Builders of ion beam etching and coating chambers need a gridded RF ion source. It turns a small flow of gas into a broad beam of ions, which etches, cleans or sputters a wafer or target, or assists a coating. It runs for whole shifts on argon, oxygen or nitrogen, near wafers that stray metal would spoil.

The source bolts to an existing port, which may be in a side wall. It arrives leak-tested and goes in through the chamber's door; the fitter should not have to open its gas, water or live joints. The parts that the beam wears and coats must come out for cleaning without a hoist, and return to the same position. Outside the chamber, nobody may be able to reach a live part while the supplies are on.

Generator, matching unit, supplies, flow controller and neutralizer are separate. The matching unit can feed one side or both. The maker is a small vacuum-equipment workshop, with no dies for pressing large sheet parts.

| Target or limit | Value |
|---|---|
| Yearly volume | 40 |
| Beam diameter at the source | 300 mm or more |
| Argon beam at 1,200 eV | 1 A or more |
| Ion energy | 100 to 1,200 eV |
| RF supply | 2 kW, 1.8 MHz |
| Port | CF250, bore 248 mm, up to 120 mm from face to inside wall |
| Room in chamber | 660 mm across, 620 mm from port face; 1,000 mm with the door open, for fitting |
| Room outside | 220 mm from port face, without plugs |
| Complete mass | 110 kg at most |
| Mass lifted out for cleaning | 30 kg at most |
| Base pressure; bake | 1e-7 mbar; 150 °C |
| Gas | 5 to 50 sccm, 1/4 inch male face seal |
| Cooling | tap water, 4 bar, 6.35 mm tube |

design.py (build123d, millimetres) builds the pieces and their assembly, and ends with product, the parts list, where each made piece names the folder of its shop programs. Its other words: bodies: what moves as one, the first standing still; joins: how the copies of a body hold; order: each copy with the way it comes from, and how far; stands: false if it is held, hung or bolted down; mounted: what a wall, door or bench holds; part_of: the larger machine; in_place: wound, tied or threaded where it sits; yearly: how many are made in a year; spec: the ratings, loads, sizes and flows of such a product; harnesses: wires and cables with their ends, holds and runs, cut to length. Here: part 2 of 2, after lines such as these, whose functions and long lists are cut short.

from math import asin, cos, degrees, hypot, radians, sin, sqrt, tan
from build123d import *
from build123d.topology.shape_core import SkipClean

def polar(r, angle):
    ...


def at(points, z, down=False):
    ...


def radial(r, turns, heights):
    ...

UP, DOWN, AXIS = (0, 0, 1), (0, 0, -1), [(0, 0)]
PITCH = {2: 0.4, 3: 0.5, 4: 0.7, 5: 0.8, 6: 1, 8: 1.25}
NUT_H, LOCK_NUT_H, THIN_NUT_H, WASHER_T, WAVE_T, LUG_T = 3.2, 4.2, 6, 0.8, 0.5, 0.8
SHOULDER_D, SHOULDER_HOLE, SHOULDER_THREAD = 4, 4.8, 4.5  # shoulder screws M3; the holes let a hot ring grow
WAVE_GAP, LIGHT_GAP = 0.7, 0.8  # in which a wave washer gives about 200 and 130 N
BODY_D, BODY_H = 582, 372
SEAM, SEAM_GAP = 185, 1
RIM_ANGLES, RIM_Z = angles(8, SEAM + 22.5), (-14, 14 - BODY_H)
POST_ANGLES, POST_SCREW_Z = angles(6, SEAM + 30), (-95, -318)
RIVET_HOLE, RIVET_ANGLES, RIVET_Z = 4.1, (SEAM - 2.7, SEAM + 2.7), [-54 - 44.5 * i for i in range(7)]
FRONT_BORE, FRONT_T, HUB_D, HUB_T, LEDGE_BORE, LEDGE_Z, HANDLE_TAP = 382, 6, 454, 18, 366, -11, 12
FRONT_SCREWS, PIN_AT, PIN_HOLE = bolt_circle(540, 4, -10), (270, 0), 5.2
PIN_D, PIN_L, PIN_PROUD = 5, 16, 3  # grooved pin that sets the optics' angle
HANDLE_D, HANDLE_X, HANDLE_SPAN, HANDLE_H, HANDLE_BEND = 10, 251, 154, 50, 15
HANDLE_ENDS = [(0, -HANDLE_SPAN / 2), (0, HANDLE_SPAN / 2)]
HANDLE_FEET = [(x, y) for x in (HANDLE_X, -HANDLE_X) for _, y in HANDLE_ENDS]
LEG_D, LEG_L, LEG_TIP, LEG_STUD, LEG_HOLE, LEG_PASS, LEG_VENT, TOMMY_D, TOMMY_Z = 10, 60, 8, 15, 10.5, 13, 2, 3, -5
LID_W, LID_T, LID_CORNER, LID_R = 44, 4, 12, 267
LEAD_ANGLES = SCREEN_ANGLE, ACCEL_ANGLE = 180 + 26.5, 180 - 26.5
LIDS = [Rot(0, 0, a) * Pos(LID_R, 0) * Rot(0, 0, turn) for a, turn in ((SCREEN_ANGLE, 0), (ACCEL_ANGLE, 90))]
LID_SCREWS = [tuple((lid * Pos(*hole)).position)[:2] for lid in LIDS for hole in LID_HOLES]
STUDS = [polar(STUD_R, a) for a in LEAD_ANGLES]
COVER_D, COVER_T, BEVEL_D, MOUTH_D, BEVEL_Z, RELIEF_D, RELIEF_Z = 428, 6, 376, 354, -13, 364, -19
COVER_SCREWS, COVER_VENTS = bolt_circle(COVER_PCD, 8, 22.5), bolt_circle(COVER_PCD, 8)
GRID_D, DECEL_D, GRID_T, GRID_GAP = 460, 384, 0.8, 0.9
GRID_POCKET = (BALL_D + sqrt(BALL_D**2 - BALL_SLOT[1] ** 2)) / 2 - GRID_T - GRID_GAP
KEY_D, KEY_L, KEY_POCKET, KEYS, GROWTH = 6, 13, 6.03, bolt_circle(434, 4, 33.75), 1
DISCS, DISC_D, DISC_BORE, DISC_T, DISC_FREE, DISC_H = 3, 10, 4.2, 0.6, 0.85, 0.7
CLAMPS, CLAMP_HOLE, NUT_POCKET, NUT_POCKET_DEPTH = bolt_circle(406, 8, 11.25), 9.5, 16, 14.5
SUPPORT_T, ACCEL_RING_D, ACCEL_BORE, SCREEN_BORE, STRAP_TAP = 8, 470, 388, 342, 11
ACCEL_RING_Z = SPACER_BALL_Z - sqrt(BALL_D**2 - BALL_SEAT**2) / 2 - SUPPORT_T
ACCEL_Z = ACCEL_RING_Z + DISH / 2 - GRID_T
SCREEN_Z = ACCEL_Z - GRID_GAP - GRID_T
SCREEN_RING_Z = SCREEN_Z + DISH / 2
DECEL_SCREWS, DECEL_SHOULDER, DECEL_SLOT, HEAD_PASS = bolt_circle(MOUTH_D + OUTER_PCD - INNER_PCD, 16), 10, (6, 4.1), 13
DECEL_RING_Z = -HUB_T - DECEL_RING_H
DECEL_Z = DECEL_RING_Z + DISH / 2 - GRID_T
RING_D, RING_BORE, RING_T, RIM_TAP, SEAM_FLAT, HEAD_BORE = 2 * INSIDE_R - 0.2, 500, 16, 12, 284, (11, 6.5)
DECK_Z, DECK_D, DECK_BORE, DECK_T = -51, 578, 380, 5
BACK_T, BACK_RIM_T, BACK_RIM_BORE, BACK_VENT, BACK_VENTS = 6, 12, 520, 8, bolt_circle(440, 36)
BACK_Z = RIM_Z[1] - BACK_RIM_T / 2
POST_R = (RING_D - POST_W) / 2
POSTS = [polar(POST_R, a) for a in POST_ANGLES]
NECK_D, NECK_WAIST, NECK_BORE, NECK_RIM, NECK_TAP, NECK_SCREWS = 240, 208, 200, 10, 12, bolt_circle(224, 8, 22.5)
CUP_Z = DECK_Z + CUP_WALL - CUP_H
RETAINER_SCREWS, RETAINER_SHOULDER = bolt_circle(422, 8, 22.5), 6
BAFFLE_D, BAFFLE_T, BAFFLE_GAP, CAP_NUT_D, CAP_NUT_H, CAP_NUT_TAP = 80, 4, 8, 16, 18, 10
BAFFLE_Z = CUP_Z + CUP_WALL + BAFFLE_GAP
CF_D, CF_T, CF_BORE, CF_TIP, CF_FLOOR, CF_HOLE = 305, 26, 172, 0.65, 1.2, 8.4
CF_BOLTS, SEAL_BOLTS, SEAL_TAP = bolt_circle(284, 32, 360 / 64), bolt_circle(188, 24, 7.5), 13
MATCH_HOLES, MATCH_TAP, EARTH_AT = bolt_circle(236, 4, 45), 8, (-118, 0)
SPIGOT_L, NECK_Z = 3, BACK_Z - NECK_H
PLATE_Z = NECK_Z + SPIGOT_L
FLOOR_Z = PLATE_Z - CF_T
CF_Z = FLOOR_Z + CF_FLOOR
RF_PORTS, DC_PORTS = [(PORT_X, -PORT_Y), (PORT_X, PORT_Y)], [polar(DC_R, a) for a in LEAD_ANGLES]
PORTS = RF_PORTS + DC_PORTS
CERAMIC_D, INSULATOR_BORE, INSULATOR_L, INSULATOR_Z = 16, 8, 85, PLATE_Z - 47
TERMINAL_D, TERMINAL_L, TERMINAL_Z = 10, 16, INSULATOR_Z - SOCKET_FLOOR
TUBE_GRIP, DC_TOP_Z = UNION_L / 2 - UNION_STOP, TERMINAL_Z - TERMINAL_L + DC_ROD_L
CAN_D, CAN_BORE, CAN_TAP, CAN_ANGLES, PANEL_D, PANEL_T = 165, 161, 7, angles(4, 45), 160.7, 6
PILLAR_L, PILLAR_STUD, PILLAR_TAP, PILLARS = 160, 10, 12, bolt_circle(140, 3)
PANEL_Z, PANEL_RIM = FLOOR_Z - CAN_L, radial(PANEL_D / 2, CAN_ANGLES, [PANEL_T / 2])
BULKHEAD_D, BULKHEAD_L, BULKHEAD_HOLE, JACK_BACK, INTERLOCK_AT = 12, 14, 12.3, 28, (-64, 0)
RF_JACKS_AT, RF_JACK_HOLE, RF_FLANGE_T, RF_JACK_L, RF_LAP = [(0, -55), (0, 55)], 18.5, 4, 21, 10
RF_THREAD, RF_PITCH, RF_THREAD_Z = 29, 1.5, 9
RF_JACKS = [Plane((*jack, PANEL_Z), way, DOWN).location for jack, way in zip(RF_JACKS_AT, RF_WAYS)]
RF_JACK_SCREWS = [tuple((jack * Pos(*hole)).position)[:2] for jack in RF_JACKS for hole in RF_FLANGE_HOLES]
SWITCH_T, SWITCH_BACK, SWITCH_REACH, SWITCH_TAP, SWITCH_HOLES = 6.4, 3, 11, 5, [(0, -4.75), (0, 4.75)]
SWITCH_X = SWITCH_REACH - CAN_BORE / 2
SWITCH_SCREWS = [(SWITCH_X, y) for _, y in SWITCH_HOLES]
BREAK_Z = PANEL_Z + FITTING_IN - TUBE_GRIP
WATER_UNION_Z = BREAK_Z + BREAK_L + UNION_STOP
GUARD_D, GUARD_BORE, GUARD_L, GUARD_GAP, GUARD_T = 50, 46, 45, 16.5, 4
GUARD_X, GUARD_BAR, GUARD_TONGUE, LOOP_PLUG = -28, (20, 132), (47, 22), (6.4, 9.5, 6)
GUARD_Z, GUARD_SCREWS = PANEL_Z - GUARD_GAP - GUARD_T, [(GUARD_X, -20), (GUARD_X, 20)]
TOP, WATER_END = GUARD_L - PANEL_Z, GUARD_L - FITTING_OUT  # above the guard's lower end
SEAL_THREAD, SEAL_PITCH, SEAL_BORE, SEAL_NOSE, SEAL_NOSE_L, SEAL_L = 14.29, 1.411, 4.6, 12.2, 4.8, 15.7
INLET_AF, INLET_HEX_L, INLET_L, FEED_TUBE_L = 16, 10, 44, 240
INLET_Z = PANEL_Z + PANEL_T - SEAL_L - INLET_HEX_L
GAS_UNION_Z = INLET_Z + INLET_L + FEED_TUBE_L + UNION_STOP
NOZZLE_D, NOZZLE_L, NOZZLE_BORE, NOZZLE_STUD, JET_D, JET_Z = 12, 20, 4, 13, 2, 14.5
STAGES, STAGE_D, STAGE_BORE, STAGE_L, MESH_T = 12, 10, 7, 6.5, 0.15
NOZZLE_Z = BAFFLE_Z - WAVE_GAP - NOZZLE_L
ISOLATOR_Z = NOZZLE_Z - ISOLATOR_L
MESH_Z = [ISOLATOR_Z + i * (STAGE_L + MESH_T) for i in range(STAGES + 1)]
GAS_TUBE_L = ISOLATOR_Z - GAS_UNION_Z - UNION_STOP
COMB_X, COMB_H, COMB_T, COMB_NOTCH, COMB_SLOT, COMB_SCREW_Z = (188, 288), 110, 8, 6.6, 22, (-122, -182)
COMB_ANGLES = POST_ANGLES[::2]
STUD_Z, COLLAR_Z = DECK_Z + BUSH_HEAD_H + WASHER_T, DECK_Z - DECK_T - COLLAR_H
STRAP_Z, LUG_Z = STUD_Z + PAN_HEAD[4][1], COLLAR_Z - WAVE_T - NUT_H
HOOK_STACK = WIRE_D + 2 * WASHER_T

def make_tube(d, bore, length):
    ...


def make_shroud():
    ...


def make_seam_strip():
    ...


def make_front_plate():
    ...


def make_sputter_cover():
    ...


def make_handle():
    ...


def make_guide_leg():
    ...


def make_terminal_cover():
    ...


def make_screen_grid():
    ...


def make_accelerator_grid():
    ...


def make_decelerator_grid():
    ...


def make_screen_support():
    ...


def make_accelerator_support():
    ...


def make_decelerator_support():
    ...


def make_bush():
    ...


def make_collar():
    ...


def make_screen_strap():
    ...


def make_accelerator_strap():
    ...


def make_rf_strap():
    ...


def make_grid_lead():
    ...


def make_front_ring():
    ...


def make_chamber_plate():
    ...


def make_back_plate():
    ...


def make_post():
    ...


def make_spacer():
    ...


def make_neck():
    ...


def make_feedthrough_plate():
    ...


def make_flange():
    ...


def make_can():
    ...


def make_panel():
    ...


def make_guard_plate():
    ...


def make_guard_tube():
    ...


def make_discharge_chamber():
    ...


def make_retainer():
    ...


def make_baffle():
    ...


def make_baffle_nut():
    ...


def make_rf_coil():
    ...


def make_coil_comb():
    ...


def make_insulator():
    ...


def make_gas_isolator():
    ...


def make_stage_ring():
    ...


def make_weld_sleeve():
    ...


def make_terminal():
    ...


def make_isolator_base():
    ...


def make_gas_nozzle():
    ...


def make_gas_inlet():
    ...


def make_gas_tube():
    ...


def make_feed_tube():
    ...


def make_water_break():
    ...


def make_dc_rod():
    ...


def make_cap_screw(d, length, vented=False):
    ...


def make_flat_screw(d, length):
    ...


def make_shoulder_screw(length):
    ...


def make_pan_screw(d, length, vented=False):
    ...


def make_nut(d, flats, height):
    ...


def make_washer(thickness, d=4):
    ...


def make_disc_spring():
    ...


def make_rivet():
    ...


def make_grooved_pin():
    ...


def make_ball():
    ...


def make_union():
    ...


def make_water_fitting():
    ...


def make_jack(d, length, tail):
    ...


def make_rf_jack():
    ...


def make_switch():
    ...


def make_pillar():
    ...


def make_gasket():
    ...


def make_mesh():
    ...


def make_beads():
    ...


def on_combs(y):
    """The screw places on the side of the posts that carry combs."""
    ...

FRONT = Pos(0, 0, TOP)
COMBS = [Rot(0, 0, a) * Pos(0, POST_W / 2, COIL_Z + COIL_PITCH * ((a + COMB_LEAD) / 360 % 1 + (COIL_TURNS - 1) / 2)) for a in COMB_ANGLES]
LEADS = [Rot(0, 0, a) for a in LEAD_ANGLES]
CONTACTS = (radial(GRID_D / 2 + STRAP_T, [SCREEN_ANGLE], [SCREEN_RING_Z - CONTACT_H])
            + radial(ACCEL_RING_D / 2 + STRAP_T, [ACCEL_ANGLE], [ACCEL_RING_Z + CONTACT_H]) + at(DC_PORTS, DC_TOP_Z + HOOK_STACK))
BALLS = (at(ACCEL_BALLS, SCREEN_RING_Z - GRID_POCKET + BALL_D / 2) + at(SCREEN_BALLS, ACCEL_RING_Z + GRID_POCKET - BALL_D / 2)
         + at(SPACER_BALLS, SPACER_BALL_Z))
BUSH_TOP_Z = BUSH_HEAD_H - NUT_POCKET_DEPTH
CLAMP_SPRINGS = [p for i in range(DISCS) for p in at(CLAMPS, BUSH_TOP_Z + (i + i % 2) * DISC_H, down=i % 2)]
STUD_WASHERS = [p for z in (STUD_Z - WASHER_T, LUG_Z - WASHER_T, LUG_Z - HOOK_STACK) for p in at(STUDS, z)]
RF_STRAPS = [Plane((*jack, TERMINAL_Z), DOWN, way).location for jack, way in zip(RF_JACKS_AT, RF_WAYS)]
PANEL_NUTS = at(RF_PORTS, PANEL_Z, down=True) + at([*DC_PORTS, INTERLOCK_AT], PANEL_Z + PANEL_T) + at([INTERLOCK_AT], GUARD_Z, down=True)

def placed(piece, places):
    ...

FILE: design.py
if __name__ == "__main__":
    assembly = Compound(children=[
        FRONT * make_shroud(),  # Shroud-1
        FRONT * make_seam_strip(),  # Seam strip-1
        *placed(make_rivet(), radial(BODY_D / 2, RIVET_ANGLES, RIVET_Z)),  # Rivet
        *placed(make_pan_screw(6, 12, vented=True), radial(BODY_D / 2, RIM_ANGLES, RIM_Z)),  # Rim screw
        *placed(make_pan_screw(4, 10), radial(BODY_D / 2, POST_ANGLES, POST_SCREW_Z)),  # Shroud screw
        FRONT * make_front_plate(),  # Front plate-1
        *placed(make_pan_screw(8, 20), at(FRONT_SCREWS, 0)),  # Front screw
        *placed(make_handle(), at([(HANDLE_X, 0), (-HANDLE_X, 0)], 0)),  # Handle
        *placed(make_guide_leg(), at(HANDLE_FEET, -FRONT_T)),  # Guide leg
        *placed(make_terminal_cover(), LIDS),  # Terminal cover
        *placed(make_washer(WASHER_T), at(LID_SCREWS, LID_T)),  # Cover washer
        *placed(make_cap_screw(4, 10), at(LID_SCREWS, LID_T + WASHER_T)),  # Cover screw
        FRONT * make_sputter_cover(),  # Sputter cover-1
        *placed(make_flat_screw(4, 12), at(COVER_SCREWS, COVER_T)),  # Flat screw
        FRONT * Pos(0, 0, DECEL_Z) * make_decelerator_grid(),  # Decelerator grid-1
        FRONT * Pos(0, 0, DECEL_RING_Z) * make_decelerator_support(),  # Decelerator support-1
        *placed(make_washer(WAVE_T), at(DECEL_SCREWS, -HUB_T - DECEL_SHOULDER)),  # Grid wave washer
        *placed(make_shoulder_screw(DECEL_SHOULDER), at(DECEL_SCREWS, -HUB_T, down=True)),  # Grid screw
        FRONT * Pos(0, 0, ACCEL_Z) * make_accelerator_grid(),  # Accelerator grid-1
        FRONT * Pos(0, 0, SCREEN_Z) * make_screen_grid(),  # Screen grid-1
        FRONT * Pos(0, 0, ACCEL_RING_Z) * make_accelerator_support(),  # Accelerator support-1
        FRONT * Pos(0, 0, SCREEN_RING_Z) * make_screen_support(),  # Screen support-1
        *placed(make_ball(), BALLS),  # Ball
        *placed(make_tube(KEY_D, 0, KEY_L), at(KEYS, SCREEN_RING_Z - GRID_POCKET)),  # Key pin
        *placed(make_flat_screw(4, 35), at(CLAMPS, SCREEN_RING_Z - SUPPORT_T, down=True)),  # Clamp screw
        *placed(make_bush(), at(CLAMPS, -NUT_POCKET_DEPTH) + at(STUDS, DECK_Z)),  # Bush
        *placed(make_washer(WAVE_T), at(STUDS, COLLAR_Z - WAVE_T)),  # Wave washer
        *placed(make_disc_spring(), CLAMP_SPRINGS),  # Clamp spring
        *placed(make_nut(4, 7, LOCK_NUT_H), at(CLAMPS, BUSH_TOP_Z + DISCS * DISC_H)),  # Clamp nut
        FRONT * Rot(0, 0, SCREEN_ANGLE) * Pos(GRID_D / 2, 0, STRAP_Z) * make_screen_strap(),  # Screen strap-1
        FRONT * Rot(0, 0, ACCEL_ANGLE) * Pos(ACCEL_RING_D / 2, 0, STRAP_Z) * make_accelerator_strap(),  # Accelerator strap-1
        *placed(make_washer(WAVE_T), CONTACTS),  # Contact washer
        *placed(make_cap_screw(4, 10, vented=True), [contact * Pos(0, 0, WAVE_T) for contact in CONTACTS]),  # Contact screw
        *placed(make_pan_screw(4, 35), at(STUDS, STUD_Z)),  # Stud
        *placed(make_collar(), at(STUDS, COLLAR_Z)),  # Collar
        *placed(make_nut(4, 7, NUT_H), at(STUDS, LUG_Z) + at(STUDS, LUG_Z - HOOK_STACK - NUT_H)),  # Stud nut
        *placed(make_washer(WASHER_T), STUD_WASHERS),  # Stud washer
        *placed(make_washer(WASHER_T), at(DC_PORTS, DC_TOP_Z) + at(DC_PORTS, DC_TOP_Z + HOOK_STACK - WASHER_T)),  # Rod washer
        *placed(make_grid_lead(), LEADS),  # Grid lead
        *placed(make_beads(), LEADS),  # Bead string
        FRONT * Pos(0, 0, -FRONT_T) * make_front_ring(),  # Front ring-1
        FRONT * Pos(*PIN_AT, PIN_PROUD - PIN_L - FRONT_T) * make_grooved_pin(),  # Locating pin-1
        FRONT * Pos(0, 0, DECK_Z - DECK_T) * make_chamber_plate(),  # Chamber plate-1
        FRONT * Pos(0, 0, BACK_Z) * make_back_plate(),  # Back plate-1
        *placed(make_post(), [Rot(0, 0, a) * Pos(POST_R, 0) for a in POST_ANGLES]),  # Post
        *placed(make_spacer(), at(POSTS, DECK_Z)),  # Spacer
        *placed(make_cap_screw(6, 55, vented=True), at(POSTS, -FRONT_T - HEAD_BORE[1])),  # Ring screw
        *placed(make_cap_screw(6, 25, vented=True), at(POSTS, BACK_Z, down=True)),  # Post screw
        FRONT * Pos(0, 0, NECK_Z) * make_neck(),  # Neck-1
        *placed(make_cap_screw(6, 20, vented=True), at(NECK_SCREWS, NECK_Z + NECK_RIM) + at(NECK_SCREWS, BACK_Z + BACK_T)),  # Neck screw
        FRONT * Pos(0, 0, FLOOR_Z) * Rot(180, 0, 0) * make_feedthrough_plate(),  # Feedthrough plate-1
        FRONT * Pos(0, 0, FLOOR_Z) * make_gasket(),  # Gasket-1
        *placed(make_cap_screw(8, 35), at(SEAL_BOLTS, CF_Z - CF_T, down=True)),  # Seal bolt
        FRONT * Pos(0, 0, CF_Z) * make_flange(),  # Flange-1
        *placed(make_washer(WAVE_T, 5), at([EARTH_AT], CF_Z - CF_T - LUG_T, down=True)),  # Earth washer
        *placed(make_cap_screw(5, 8), at([EARTH_AT], CF_Z - CF_T - LUG_T - WAVE_T, down=True)),  # Earth screw
        *placed(make_weld_sleeve(), at(PORTS, PLATE_Z)),  # Weld sleeve
        *placed(make_insulator(), at(PORTS, INSULATOR_Z)),  # Insulator
        *placed(make_terminal(), at(PORTS, INSULATOR_Z, down=True)),  # Terminal
        *placed(make_dc_rod(), at(DC_PORTS, DC_TOP_Z)),  # DC rod
        *placed(make_union(), at(RF_PORTS, WATER_UNION_Z) + at(AXIS, GAS_UNION_Z)),  # Union
        *placed(make_water_break(), at(RF_PORTS, BREAK_Z)),  # Water break
        *placed(make_water_fitting(), at(RF_PORTS, PANEL_Z)),  # Water fitting
        *placed(make_pillar(), at(PILLARS, FLOOR_Z)),  # Pillar
        FRONT * Pos(0, 0, PANEL_Z) * make_panel(),  # Panel-1
        *placed(make_cap_screw(6, 16), at(PILLARS, PANEL_Z, down=True)),  # Panel screw
        *placed(make_jack(9.6, 22, 2.5), at(DC_PORTS, PANEL_Z)),  # HV jack
        FRONT * Pos(*INTERLOCK_AT, PANEL_Z) * make_jack(8, 13, 6),  # Interlock jack-1
        *placed(make_nut(BULKHEAD_D, 18, THIN_NUT_H), PANEL_NUTS),  # Panel nut
        *placed(make_rf_jack(), RF_JACKS),  # RF jack
        *placed(make_pan_screw(3, 8), at(RF_JACK_SCREWS, PANEL_Z - RF_FLANGE_T, down=True)),  # Jack screw
        *placed(make_rf_strap(), RF_STRAPS),  # RF strap
        FRONT * Pos(SWITCH_X, 0, FLOOR_Z) * make_switch(),  # Interlock switch-1
        *placed(make_cap_screw(2, 10), at(SWITCH_SCREWS, FLOOR_Z - SWITCH_T, down=True)),  # Switch screw
        FRONT * Pos(0, 0, PANEL_Z) * make_can(),  # Can-1
        *placed(make_pan_screw(3, 8), [Pos(0, 0, PANEL_Z) * p * Pos(0, 0, (CAN_D - PANEL_D) / 2) for p in PANEL_RIM]),  # Can screw
        FRONT * Pos(0, 0, GUARD_Z) * make_guard_plate(),  # Guard plate-1
        *placed(make_guard_tube(), at(RF_JACKS_AT, PANEL_Z - GUARD_L)),  # Guard tube
        FRONT * Pos(*INTERLOCK_AT, PANEL_Z - GUARD_GAP) * Rot(180, 0, 0) * make_jack(*LOOP_PLUG),  # Interlock plug-1
        *placed(make_cap_screw(4, 25), at(GUARD_SCREWS, GUARD_Z, down=True)),  # Guard screw
        FRONT * make_rf_coil(),  # RF coil-1
        *placed(make_coil_comb(), COMBS),  # Coil comb
        *placed(make_washer(WASHER_T), on_combs(COMB_T)),  # Comb washer
        *placed(make_washer(WAVE_T), on_combs(COMB_T + WASHER_T)),  # Comb wave washer
        *placed(make_cap_screw(4, 20), on_combs(COMB_T + WASHER_T + WAVE_T)),  # Comb screw
        FRONT * Pos(0, 0, INLET_Z) * make_gas_inlet(),  # Gas inlet-1
        FRONT * Pos(0, 0, INLET_Z + INLET_L) * make_feed_tube(),  # Feed tube-1
        FRONT * Pos(0, 0, ISOLATOR_Z - GAS_TUBE_L) * make_gas_tube(),  # Gas tube-1
        FRONT * Pos(0, 0, ISOLATOR_Z) * Rot(180, 0, 0) * make_isolator_base(),  # Isolator base-1
        FRONT * Pos(0, 0, ISOLATOR_Z) * make_gas_isolator(),  # Gas isolator-1
        *placed(make_mesh(), [Pos(0, 0, z) for z in MESH_Z]),  # Stage mesh
        *placed(make_stage_ring(), [Pos(0, 0, z + MESH_T) for z in MESH_Z[:-1]]),  # Stage ring
        FRONT * Pos(0, 0, NOZZLE_Z) * make_gas_nozzle(),  # Gas nozzle-1
        FRONT * Pos(0, 0, CUP_Z) * make_discharge_chamber(),  # Discharge chamber-1
        FRONT * Pos(0, 0, DECK_Z) * make_retainer(),  # Retainer-1
        *placed(make_washer(WAVE_T), at(RETAINER_SCREWS, DECK_Z + RETAINER_SHOULDER - LIGHT_GAP)),  # Retainer wave washer
        *placed(make_shoulder_screw(RETAINER_SHOULDER), at(RETAINER_SCREWS, DECK_Z)),  # Retainer screw
        FRONT * Pos(0, 0, BAFFLE_Z - WAVE_GAP) * make_washer(WAVE_T, 6),  # Baffle washer-1
        FRONT * Pos(0, 0, BAFFLE_Z) * make_baffle(),  # Baffle-1
        FRONT * Pos(0, 0, BAFFLE_Z + BAFFLE_T) * make_baffle_nut(),  # Baffle nut-1
    ])


def made(material, finish, *names, **flags):
    return {name: {"folder": name.lower().replace(" ", "_"), "material": material, "finish": finish, **flags} for name in names}


def copies(name, last, first=1):
    return [f"{name}-{i}" for i in range(first, last + 1)]


def put(names, way=(0, 0, 1), travel=60):
    return {"put": [names] if isinstance(names, str) else names, "from": way, "travel": travel}


def outward(angle):
    return (*polar(1, angle), 0)


def put_round(name, turns, each, offset=0, travel=30):
    """Copies that come from the side, so many at each angle."""
    return [put(copies(name, each * (i + 1), each * i + 1), outward(a + offset), travel) for i, a in enumerate(turns)]


def thread(male, d, pitch, z0, z1, centre=(0, 0)):
    return [{"male": male, "d": d, "pitch": pitch, "from": (*centre, z0), "to": (*centre, z1)}]


def grid_wire(i, net, amps):
    """In the can, from a DC feedthrough to its jack."""
    x, y = DC_PORTS[i]
    return {"name": f"{net} wire", "after": "Panel screw-3",
            "ends": {"terminal": {"on": f"Terminal-{i + 3}", "by": "solder", "at": (x + 4, y, TOP + TERMINAL_Z - TERMINAL_L), "out": DOWN},
                     "jack": {"on": f"HV jack-{i + 1}", "by": "solder", "at": (x, y, TOP + PANEL_Z + JACK_BACK), "out": UP}},
            "runs": [["terminal", 98, "jack"]], "wires": [[net, "terminal.1", "jack.1", "AWG18 silicone 5 kV red", amps]]}


INTERLOCK_WIRES = {"name": "Interlock wires", "after": "Panel screw-3",
                   "ends": {"switch": {"on": "Interlock switch-1", "by": "solder", "at": (SWITCH_X + SWITCH_BACK, 0, TOP + FLOOR_Z - SWITCH_T / 2),
                                       "out": outward(0), "row": outward(90), "pitch": 8},
                            "jack": {"on": "Interlock jack-1", "by": "solder", "at": (*INTERLOCK_AT, TOP + PANEL_Z + JACK_BACK),
                                     "out": UP, "row": outward(90), "pitch": 3}},
                   "runs": [{"via": ["switch", 145, "jack"], "cover": "twisted"}],
                   "wires": [[net, f"switch.{pin}", f"jack.{pin}", "AWG22 PTFE orange", 0.1] for pin, net in ((1, "Loop out"), (2, "Loop back"))]}
# The return of both DC supplies, and the protective earth
EARTH_LEAD = {"name": "Earth lead", "after": "Seal bolt-24",
              "ends": {"flange": {"on": "Earth screw-1", "by": "ring M5", "at": (*EARTH_AT, TOP + CF_Z - CF_T), "out": outward(90), "row": DOWN},
                       "supply": {"by": "open", "at": (EARTH_AT[0], 35, TOP + CF_Z - 3 * CF_T), "out": UP}},
              "runs": [["flange", 65, "supply"]], "wires": [["PE", "flange.1", "supply.1", "AWG14 PTFE green-yellow"]]}
STEEL = "stainless steel"
# Screws in blind holes in vacuum are vented; threads that are undone in service, and the contact studs, are silver plated
FASTENERS = {"Rivet": "RIVET 4x3", "Rim screw": "ISO7045 M6x12 vented", "Shroud screw": "ISO7045 M4x10", "Clamp screw": "ISO10642 M4x35",
             "Front screw": "ISO7045 M8x20 silver plated", "Flat screw": "ISO10642 M4x12 silver plated", "Stud": "ISO7045 M4x35 silver plated",
             "Cover screw": "ISO4762 M4x10 silver plated", "Seal bolt": "ISO4762 M8x35 silver plated", "Contact screw": "ISO4762 M4x10 vented",
             "Ring screw": "ISO4762 M6x55 vented", "Post screw": "ISO4762 M6x25 vented", "Neck screw": "ISO4762 M6x20 vented",
             "Comb screw": "ISO4762 M4x20", "Earth screw": "ISO4762 M5x8", "Panel screw": "ISO4762 M6x16", "Switch screw": "ISO4762 M2x10",
             "Guard screw": "ISO4762 M4x25",
             "Jack screw": "ISO7045 M3x8", "Can screw": "ISO7045 M3x8", "Stud nut": "ISO4032 M4", "Panel nut": "ISO4035 M12x1",
             **dict.fromkeys(("Comb washer", "Cover washer", "Stud washer", "Rod washer"), "ISO7089 M4"),
             **dict.fromkeys(("Wave washer", "Contact washer", "Comb wave washer", "Grid wave washer", "Retainer wave washer"), "DIN137 M4"),
             "Earth washer": "DIN137 M5", "Baffle washer": "DIN137 M6"}
ALUMINA, BRASS = {"material": "ceramic Al2O3", "finish": "white ceramic"}, {"material": "brass C360", "finish": "nickel"}
A4, M3_END = {"material": "stainless steel 316", "finish": STEEL}, thread(True, 3, PITCH[3], -SHOULDER_THREAD, 0)
PIECES = {
    **made("stainless steel 304", STEEL, "Shroud", "Seam strip", "Front plate", "Sputter cover", "Handle", "Guide leg", "Terminal cover",
           "Screen support", "Accelerator support", "Decelerator support", "Grid lead", "Front ring", "Chamber plate",
           "Back plate", "Post", "Spacer", "Neck", "Retainer", "Panel", "Guard plate", "Guard tube"),
    **made("stainless steel 304L", STEEL, "Flange", "Feedthrough plate", "Weld sleeve", "DC rod"),
    **made("stainless steel 316L", STEEL, "Gas inlet", "Feed tube", "Gas tube"),
    **made("molybdenum", "molybdenum", "Screen grid", "Accelerator grid", "Decelerator grid", flexible=True),
    **made("nickel alloy 625", STEEL, "Screen strap", "Accelerator strap", flexible=True),
    **made("copper OFHC", "copper", "RF coil", "RF strap", "Terminal"),
    **made("nickel alloy Kovar", "nickel alloy Kovar", "Isolator base", "Gas nozzle"),
    **made("aluminium 6063-T6", "aluminium", "Can"),
    **made("PFA", "white plastic", "Water break"),
    **made("ceramic Al2O3", "white ceramic", "Bush", "Collar", "Coil comb", "Insulator", "Gas isolator", "Stage ring"),
    **made("ceramic machinable", "white ceramic", "Baffle nut"),
    **made("quartz glass", "clear", "Discharge chamber", "Baffle"),
    **{name: {"bought": size, **A4} for name, size in FASTENERS.items()},
    "Ball": {"bought": "alumina ball 8 mm, grade 25", **ALUMINA, "grams": 1.05},
    "Key pin": {"bought": "ground alumina dowel 6 x 13", **ALUMINA, "grams": 1.4},
    "Bead string": {"bought": "alumina fish-spine beads 6 x 2.3, a string of 440 mm", **ALUMINA, "grams": 35},
    "Stage mesh": {"bought": "wire mesh disc 10 mm, 0.1 mm openings", **A4, "grams": 0.03},
    "Clamp nut": {"bought": "all-metal lock nut DIN 980, M4, silver plated", **A4, "grams": 1, "threads": thread(False, 4, PITCH[4], 0, LOCK_NUT_H)},
    "Clamp spring": {"bought": f"disc spring DIN 2093, {DISC_D} x {DISC_BORE} x {DISC_T}, {DISC_FREE} high, alloy 718",
                     "material": "nickel alloy 625", "finish": STEEL, "grams": 0.3},
    "Grid screw": {"bought": "shoulder screw DIN 923, M3 x 10, silver plated", **A4, "grams": 1.7, "threads": M3_END},
    "Retainer screw": {"bought": "shoulder screw DIN 923, M3 x 6, silver plated", **A4, "grams": 1.3, "threads": M3_END},
    "Locating pin": {"bought": "grooved pin ISO 8741, 5 x 16", "material": "stainless steel 304", "finish": STEEL, "grams": 2.5},
    "Pillar": {"bought": "hexagon spacer M6 x 160, male and female", **A4, "grams": 110,
               "threads": thread(True, 6, PITCH[6], 0, PILLAR_STUD) + thread(False, 6, PITCH[6], -PILLAR_L, PILLAR_TAP - PILLAR_L)},
    "Gasket": {"bought": "CF200 copper gasket", "material": "copper OFHC", "finish": "copper", "grams": 110},
    "Union": {"bought": "compression union for 1/4 inch tube", **A4, "grams": 38},
    "Water fitting": {"bought": "bulkhead adapter, 1/4 inch compression to tube stub", **A4, "grams": 40,
                      "threads": thread(True, BULKHEAD_D, 1, PANEL_T - BULKHEAD_L, PANEL_T)},
    "HV jack": {"bought": "SHV bulkhead jack, 5 kV 5 A", **BRASS, "grams": 18, "threads": thread(True, BULKHEAD_D, 1, 0, BULKHEAD_L)},
    "Interlock jack": {"bought": "round panel socket, 2 poles, 24 V 3 A", **BRASS, "grams": 14, "threads": thread(True, BULKHEAD_D, 1, 0, BULKHEAD_L)},
    "Interlock plug": {"bought": "round panel plug, 2 poles, 24 V 3 A", **BRASS, "grams": 14, "threads": thread(True, BULKHEAD_D, 1, 0, BULKHEAD_L)},
    "RF jack": {"bought": "7-16 flange jack, 2.7 kV", **BRASS, "grams": 85, "threads": thread(True, RF_THREAD, RF_PITCH, RF_THREAD_Z, RF_JACK_L)},
    "Interlock switch": {"bought": "microswitch with domed lever, normally open, 24 V 1 A, to 200 C",
                         "material": "PPS-GF40", "finish": "black plastic", "grams": 2},
}
PIECES["Gas nozzle"]["threads"] = thread(True, 6, PITCH[6], NOZZLE_L + 2, NOZZLE_L + NOZZLE_STUD)
PIECES["Baffle nut"]["threads"] = thread(False, 6, PITCH[6], 0, CAP_NUT_TAP)
PIECES["Gas inlet"]["threads"] = thread(True, SEAL_THREAD, SEAL_PITCH, SEAL_NOSE_L, SEAL_L - 1.5 * SEAL_PITCH)
PIECES["Guide leg"]["threads"] = thread(True, 5, PITCH[5], FRONT_T / 2, LEG_STUD)
PIECES["Handle"]["threads"] = [t for end in HANDLE_ENDS for t in thread(False, 5, PITCH[5], 0, HANDLE_TAP, end)]

product = {
    "name": "Gridded RF ion source",
    "yearly": 40,
    "pieces": PIECES,
    "bodies": {"source": []},
    "joins": [
        # Vacuum brazes
        *[[f"{name}-{i}", f"Insulator-{i}", "braze"] for i in range(1, 5) for name in ("Weld sleeve", "Terminal")],
        ["DC rod-1", "Terminal-3", "braze"], ["DC rod-2", "Terminal-4", "braze"],
        ["Isolator base-1", "Gas isolator-1", "braze"], ["Gas nozzle-1", "Gas isolator-1", "braze"], ["Gas tube-1", "Isolator base-1", "braze"],
        # TIG welds on the vacuum side, and the inlet's orbital weld
        *[[piece, "Feedthrough plate-1", "weld"] for piece in copies("Weld sleeve", 4) + ["Feed tube-1"]], ["Gas inlet-1", "Feed tube-1", "weld"],
        # On the air side the coil's tails are silver brazed by torch, at 650 C, and the RF straps are soft soldered
        *[[a, b, "solder"] for i in (1, 2) for a, b in
          (("RF coil-1", f"Terminal-{i}"), (f"RF strap-{i}", f"Terminal-{i}"), (f"RF strap-{i}", f"RF jack-{i}"))],
        # Compression fittings: their nuts swage ferrules onto the tubes, and can be undone
        *[[a, b, "crimp"] for i in (1, 2) for a, b in
          ((f"Union-{i}", "RF coil-1"), (f"Union-{i}", f"Water break-{i}"), (f"Water fitting-{i}", f"Water break-{i}"))],
        ["Union-3", "Feed tube-1", "crimp"], ["Union-3", "Gas tube-1", "crimp"],
        ["Locating pin-1", "Front ring-1", "press"],
        *[[f"Guard tube-{i}", "Guard plate-1", "weld"] for i in (1, 2)],
    ],
    "order": [
        *[{"group": f"feedthrough {i}", "steps": [
            {"put": [f"Insulator-{i}"]}, put(f"Weld sleeve-{i}"), put(f"Terminal-{i}", DOWN), *[put(f"DC rod-{i - 2}", UP, 200)] * (i > 2)]}
          for i in range(1, 5)],
        {"group": "gas line", "steps": [
            {"put": ["Gas isolator-1"]}, put("Isolator base-1", DOWN), put("Gas tube-1", DOWN), put("Stage mesh-1", UP, 90),
            *[put(name, UP, 90) for i in range(1, STAGES + 1) for name in (f"Stage ring-{i}", f"Stage mesh-{i + 1}")], put("Gas nozzle-1")]},
        {"group": "gas feed", "steps": [{"put": ["Gas inlet-1"]}, put("Feed tube-1")]},
        {"put": ["Feedthrough plate-1"]}, put("@gas feed", DOWN, 120), *[put(f"@feedthrough {i}", UP, 200) for i in range(1, 5)],
        put("Union-3"), put("@gas line"), put("Neck-1", UP, 270),
        *[{"put": [f"Neck screw-{i}"], "path": [(0, 0, 25), (x / 2, y / 2, 0)]} for i, (x, y) in enumerate(NECK_SCREWS, 1)],
        {"group": "frame", "steps": [{"put": ["Back plate-1"]}, put(copies("Post", 6)), put(copies("Post screw", 6), DOWN)]},
        put("@frame", UP, 200), put(copies("Neck screw", 16, 9)),
        *[{"group": f"lead {i}", "steps": [{"put": [f"Grid lead-{i}"]}, {"put": [f"Bead string-{i}"], "in_place": "threaded"}]} for i in (1, 2)],
        put(copies("Rod washer", 2)), put("@lead 1", UP, 300), put("@lead 2", UP, 300),
        *[put(copies(name, 4, 3), UP, 20) for name in ("Rod washer", "Contact washer", "Contact screw")],
        put("RF coil-1", UP, 520), *put_round("Coil comb", COMB_ANGLES, 1, travel=120),
        *[step for name in ("Comb washer", "Comb wave washer", "Comb screw") for step in put_round(name, COMB_ANGLES, 2, 90)],
        *[put(copies(name, 2), DOWN) for name in ("RF strap", "Union", "Water break")],
        put("Interlock switch-1", DOWN), put(copies("Switch screw", 2), DOWN), put(copies("Pillar", 3), DOWN),
        {"group": "panel", "steps": [
            {"put": ["Panel-1"]}, put(copies("Water fitting", 2)), put(copies("Panel nut", 2), DOWN),
            put([*copies("HV jack", 2), "Interlock jack-1"], DOWN), put(copies("Panel nut", 5, 3)),
            put(copies("RF jack", 2), DOWN), put(copies("Jack screw", 8), DOWN)]},
        put("@panel", DOWN), put(copies("Panel screw", 3), DOWN), put("Can-1", DOWN, 210), *put_round("Can screw", CAN_ANGLES, 1),
        {"group": "terminal deck", "steps": [
            {"put": ["Chamber plate-1"]}, put(copies("Bush", 10, 9)), put(copies("Stud washer", 2)), put(copies("Stud", 2)),
            put(copies("Collar", 2), DOWN), put(copies("Wave washer", 2), DOWN), put(copies("Stud nut", 2), DOWN)]},
        put(copies("Stud washer", 4, 3)), put("@terminal deck"), put(copies("Stud washer", 6, 5), DOWN, 15), put(copies("Stud nut", 4, 3), DOWN, 15),
        put(copies("Spacer", 6)), {"group": "front ring", "steps": [{"put": ["Front ring-1"]}, put("Locating pin-1")]},
        put("@front ring"), put(copies("Ring screw", 6), UP, 80),
        {"group": "shroud", "steps": [{"put": ["Shroud-1"]}, put("Seam strip-1", outward(SEAM + 180)), *put_round("Rivet", RIVET_ANGLES, 7)]},
        put("@shroud", UP, 400), *put_round("Rim screw", RIM_ANGLES, 2), *put_round("Shroud screw", POST_ANGLES, 2),
        *[put(name, UP, 260) for name in ("Discharge chamber-1", "Baffle washer-1", "Baffle-1", "Baffle nut-1")],
        put("Retainer-1"), put(copies("Retainer wave washer", 8)), put(copies("Retainer screw", 8)),
        {"group": "handled plate", "steps": [
            {"put": ["Front plate-1"]}, put(copies("Handle", 2)), put(copies("Guide leg", 4), DOWN), put("Decelerator support-1", DOWN),
            put("Decelerator grid-1", DOWN), put(copies("Grid wave washer", 16), DOWN, 10), put(copies("Grid screw", 16), DOWN, 20)]},
        {"group": "optics", "steps": [
            {"put": ["Screen support-1"]}, put(copies("Clamp screw", 8), DOWN), put(copies("Key pin", 4)), put(copies("Ball", 16)),
            put("Screen grid-1"), put("Accelerator grid-1"), put(copies("Ball", 32, 17)), put("Accelerator support-1"), put(copies("Ball", 40, 33)),
            put("@handled plate"), put(copies("Bush", 8)), *[put(copies("Clamp spring", 8 * (i + 1), 8 * i + 1)) for i in range(DISCS)],
            put(copies("Clamp nut", 8)), put("Sputter cover-1"), put(copies("Flat screw", 8)),
            put("Screen strap-1", outward(SCREEN_ANGLE)), put("Accelerator strap-1", outward(ACCEL_ANGLE)),
            *put_round("Contact washer", LEAD_ANGLES, 1), *put_round("Contact screw", LEAD_ANGLES, 1)]},
        put("@optics", UP, 80), put(copies("Front screw", 4)),
        put(copies("Terminal cover", 2)), put(copies("Cover washer", 4)), put(copies("Cover screw", 4)),
        {"group": "guard", "steps": [
            {"put": ["Guard plate-1"]}, put(copies("Guard tube", 2), DOWN), put("Interlock plug-1"), put("Panel nut-6", DOWN)]},
        # Only these steps are done again at the chamber
        put("Gasket-1", DOWN, 210), put("Flange-1", DOWN, 210), put(copies("Seal bolt", 24), DOWN),
        put("Earth washer-1", DOWN), put("Earth screw-1", DOWN),
        put("@guard", DOWN), put(copies("Guard screw", 2), DOWN),
    ],
    "harnesses": [grid_wire(0, "Screen", 2), grid_wire(1, "Accelerator", 0.2), INTERLOCK_WIRES, EARTH_LEAD],
    "stands": False,
    "mounted": ["Flange-1"],
    "part_of": "ion beam etching or coating chamber",
    "spec": {
        # RF watts and beam volts. Neutralizer and matching unit are separate; the latter feeds both ends of the coil, 1.1 kV each to earth
        "size": [BODY_D, BODY_D, None], "grams": 98000, "watts": 2000, "volts": 1200, "mbar": 1e-7, "bake_c": 150, "bar": 4,
        "vacuum": ["Flange-1", "Feedthrough plate-1"], "meets": ["Ar plasma", "O2 plasma"],
        "wetted": ["Gas inlet-1", "Feed tube-1", "Union-3", "Gas tube-1", "Isolator base-1", "Gas isolator-1", "Stage ring-1", "Stage mesh-1",
                   "Gas nozzle-1", "Baffle washer-1", "Baffle-1", "Baffle nut-1", "Discharge chamber-1",
                   "Screen support-1", "Screen grid-1", "Accelerator grid-1", "Decelerator grid-1"],
        "mates": [["Flange-1", "CF250 flange", (0, 0, TOP + CF_Z), UP], ["Gas inlet-1", "face seal 1/4 male", (0, 0, TOP + INLET_Z), DOWN],
                  *[[f"Water fitting-{i}", "tube 6.35", (*port, WATER_END), DOWN] for i, port in enumerate(RF_PORTS, 1)],
                  *[[f"RF jack-{i}", "7-16 jack", (*jack, TOP + PANEL_Z - RF_JACK_L), DOWN] for i, jack in enumerate(RF_JACKS_AT, 1)]],
        "flows": [{"of": "water", "bar": 4, "in": (*RF_PORTS[0], WATER_END + 2), "out": (*RF_PORTS[1], WATER_END + 2), "bore": 4},
                  {"of": "argon", "bar": 0.02, "in": (0, 0, TOP + INLET_Z + 2), "out": (NOZZLE_D / 2 - 1, 0, TOP + NOZZLE_Z + JET_Z), "bore": 1.5}],
        # The handles lift only the optics, and either bears them alone; on a side port the body's weight hangs across the neck
        "loads": [*[{"on": handle, "newtons": 270, "way": UP} for handle in copies("Handle", 2)],
                  {"on": "Chamber plate-1", "newtons": 750, "way": outward(0)}],
    },
}
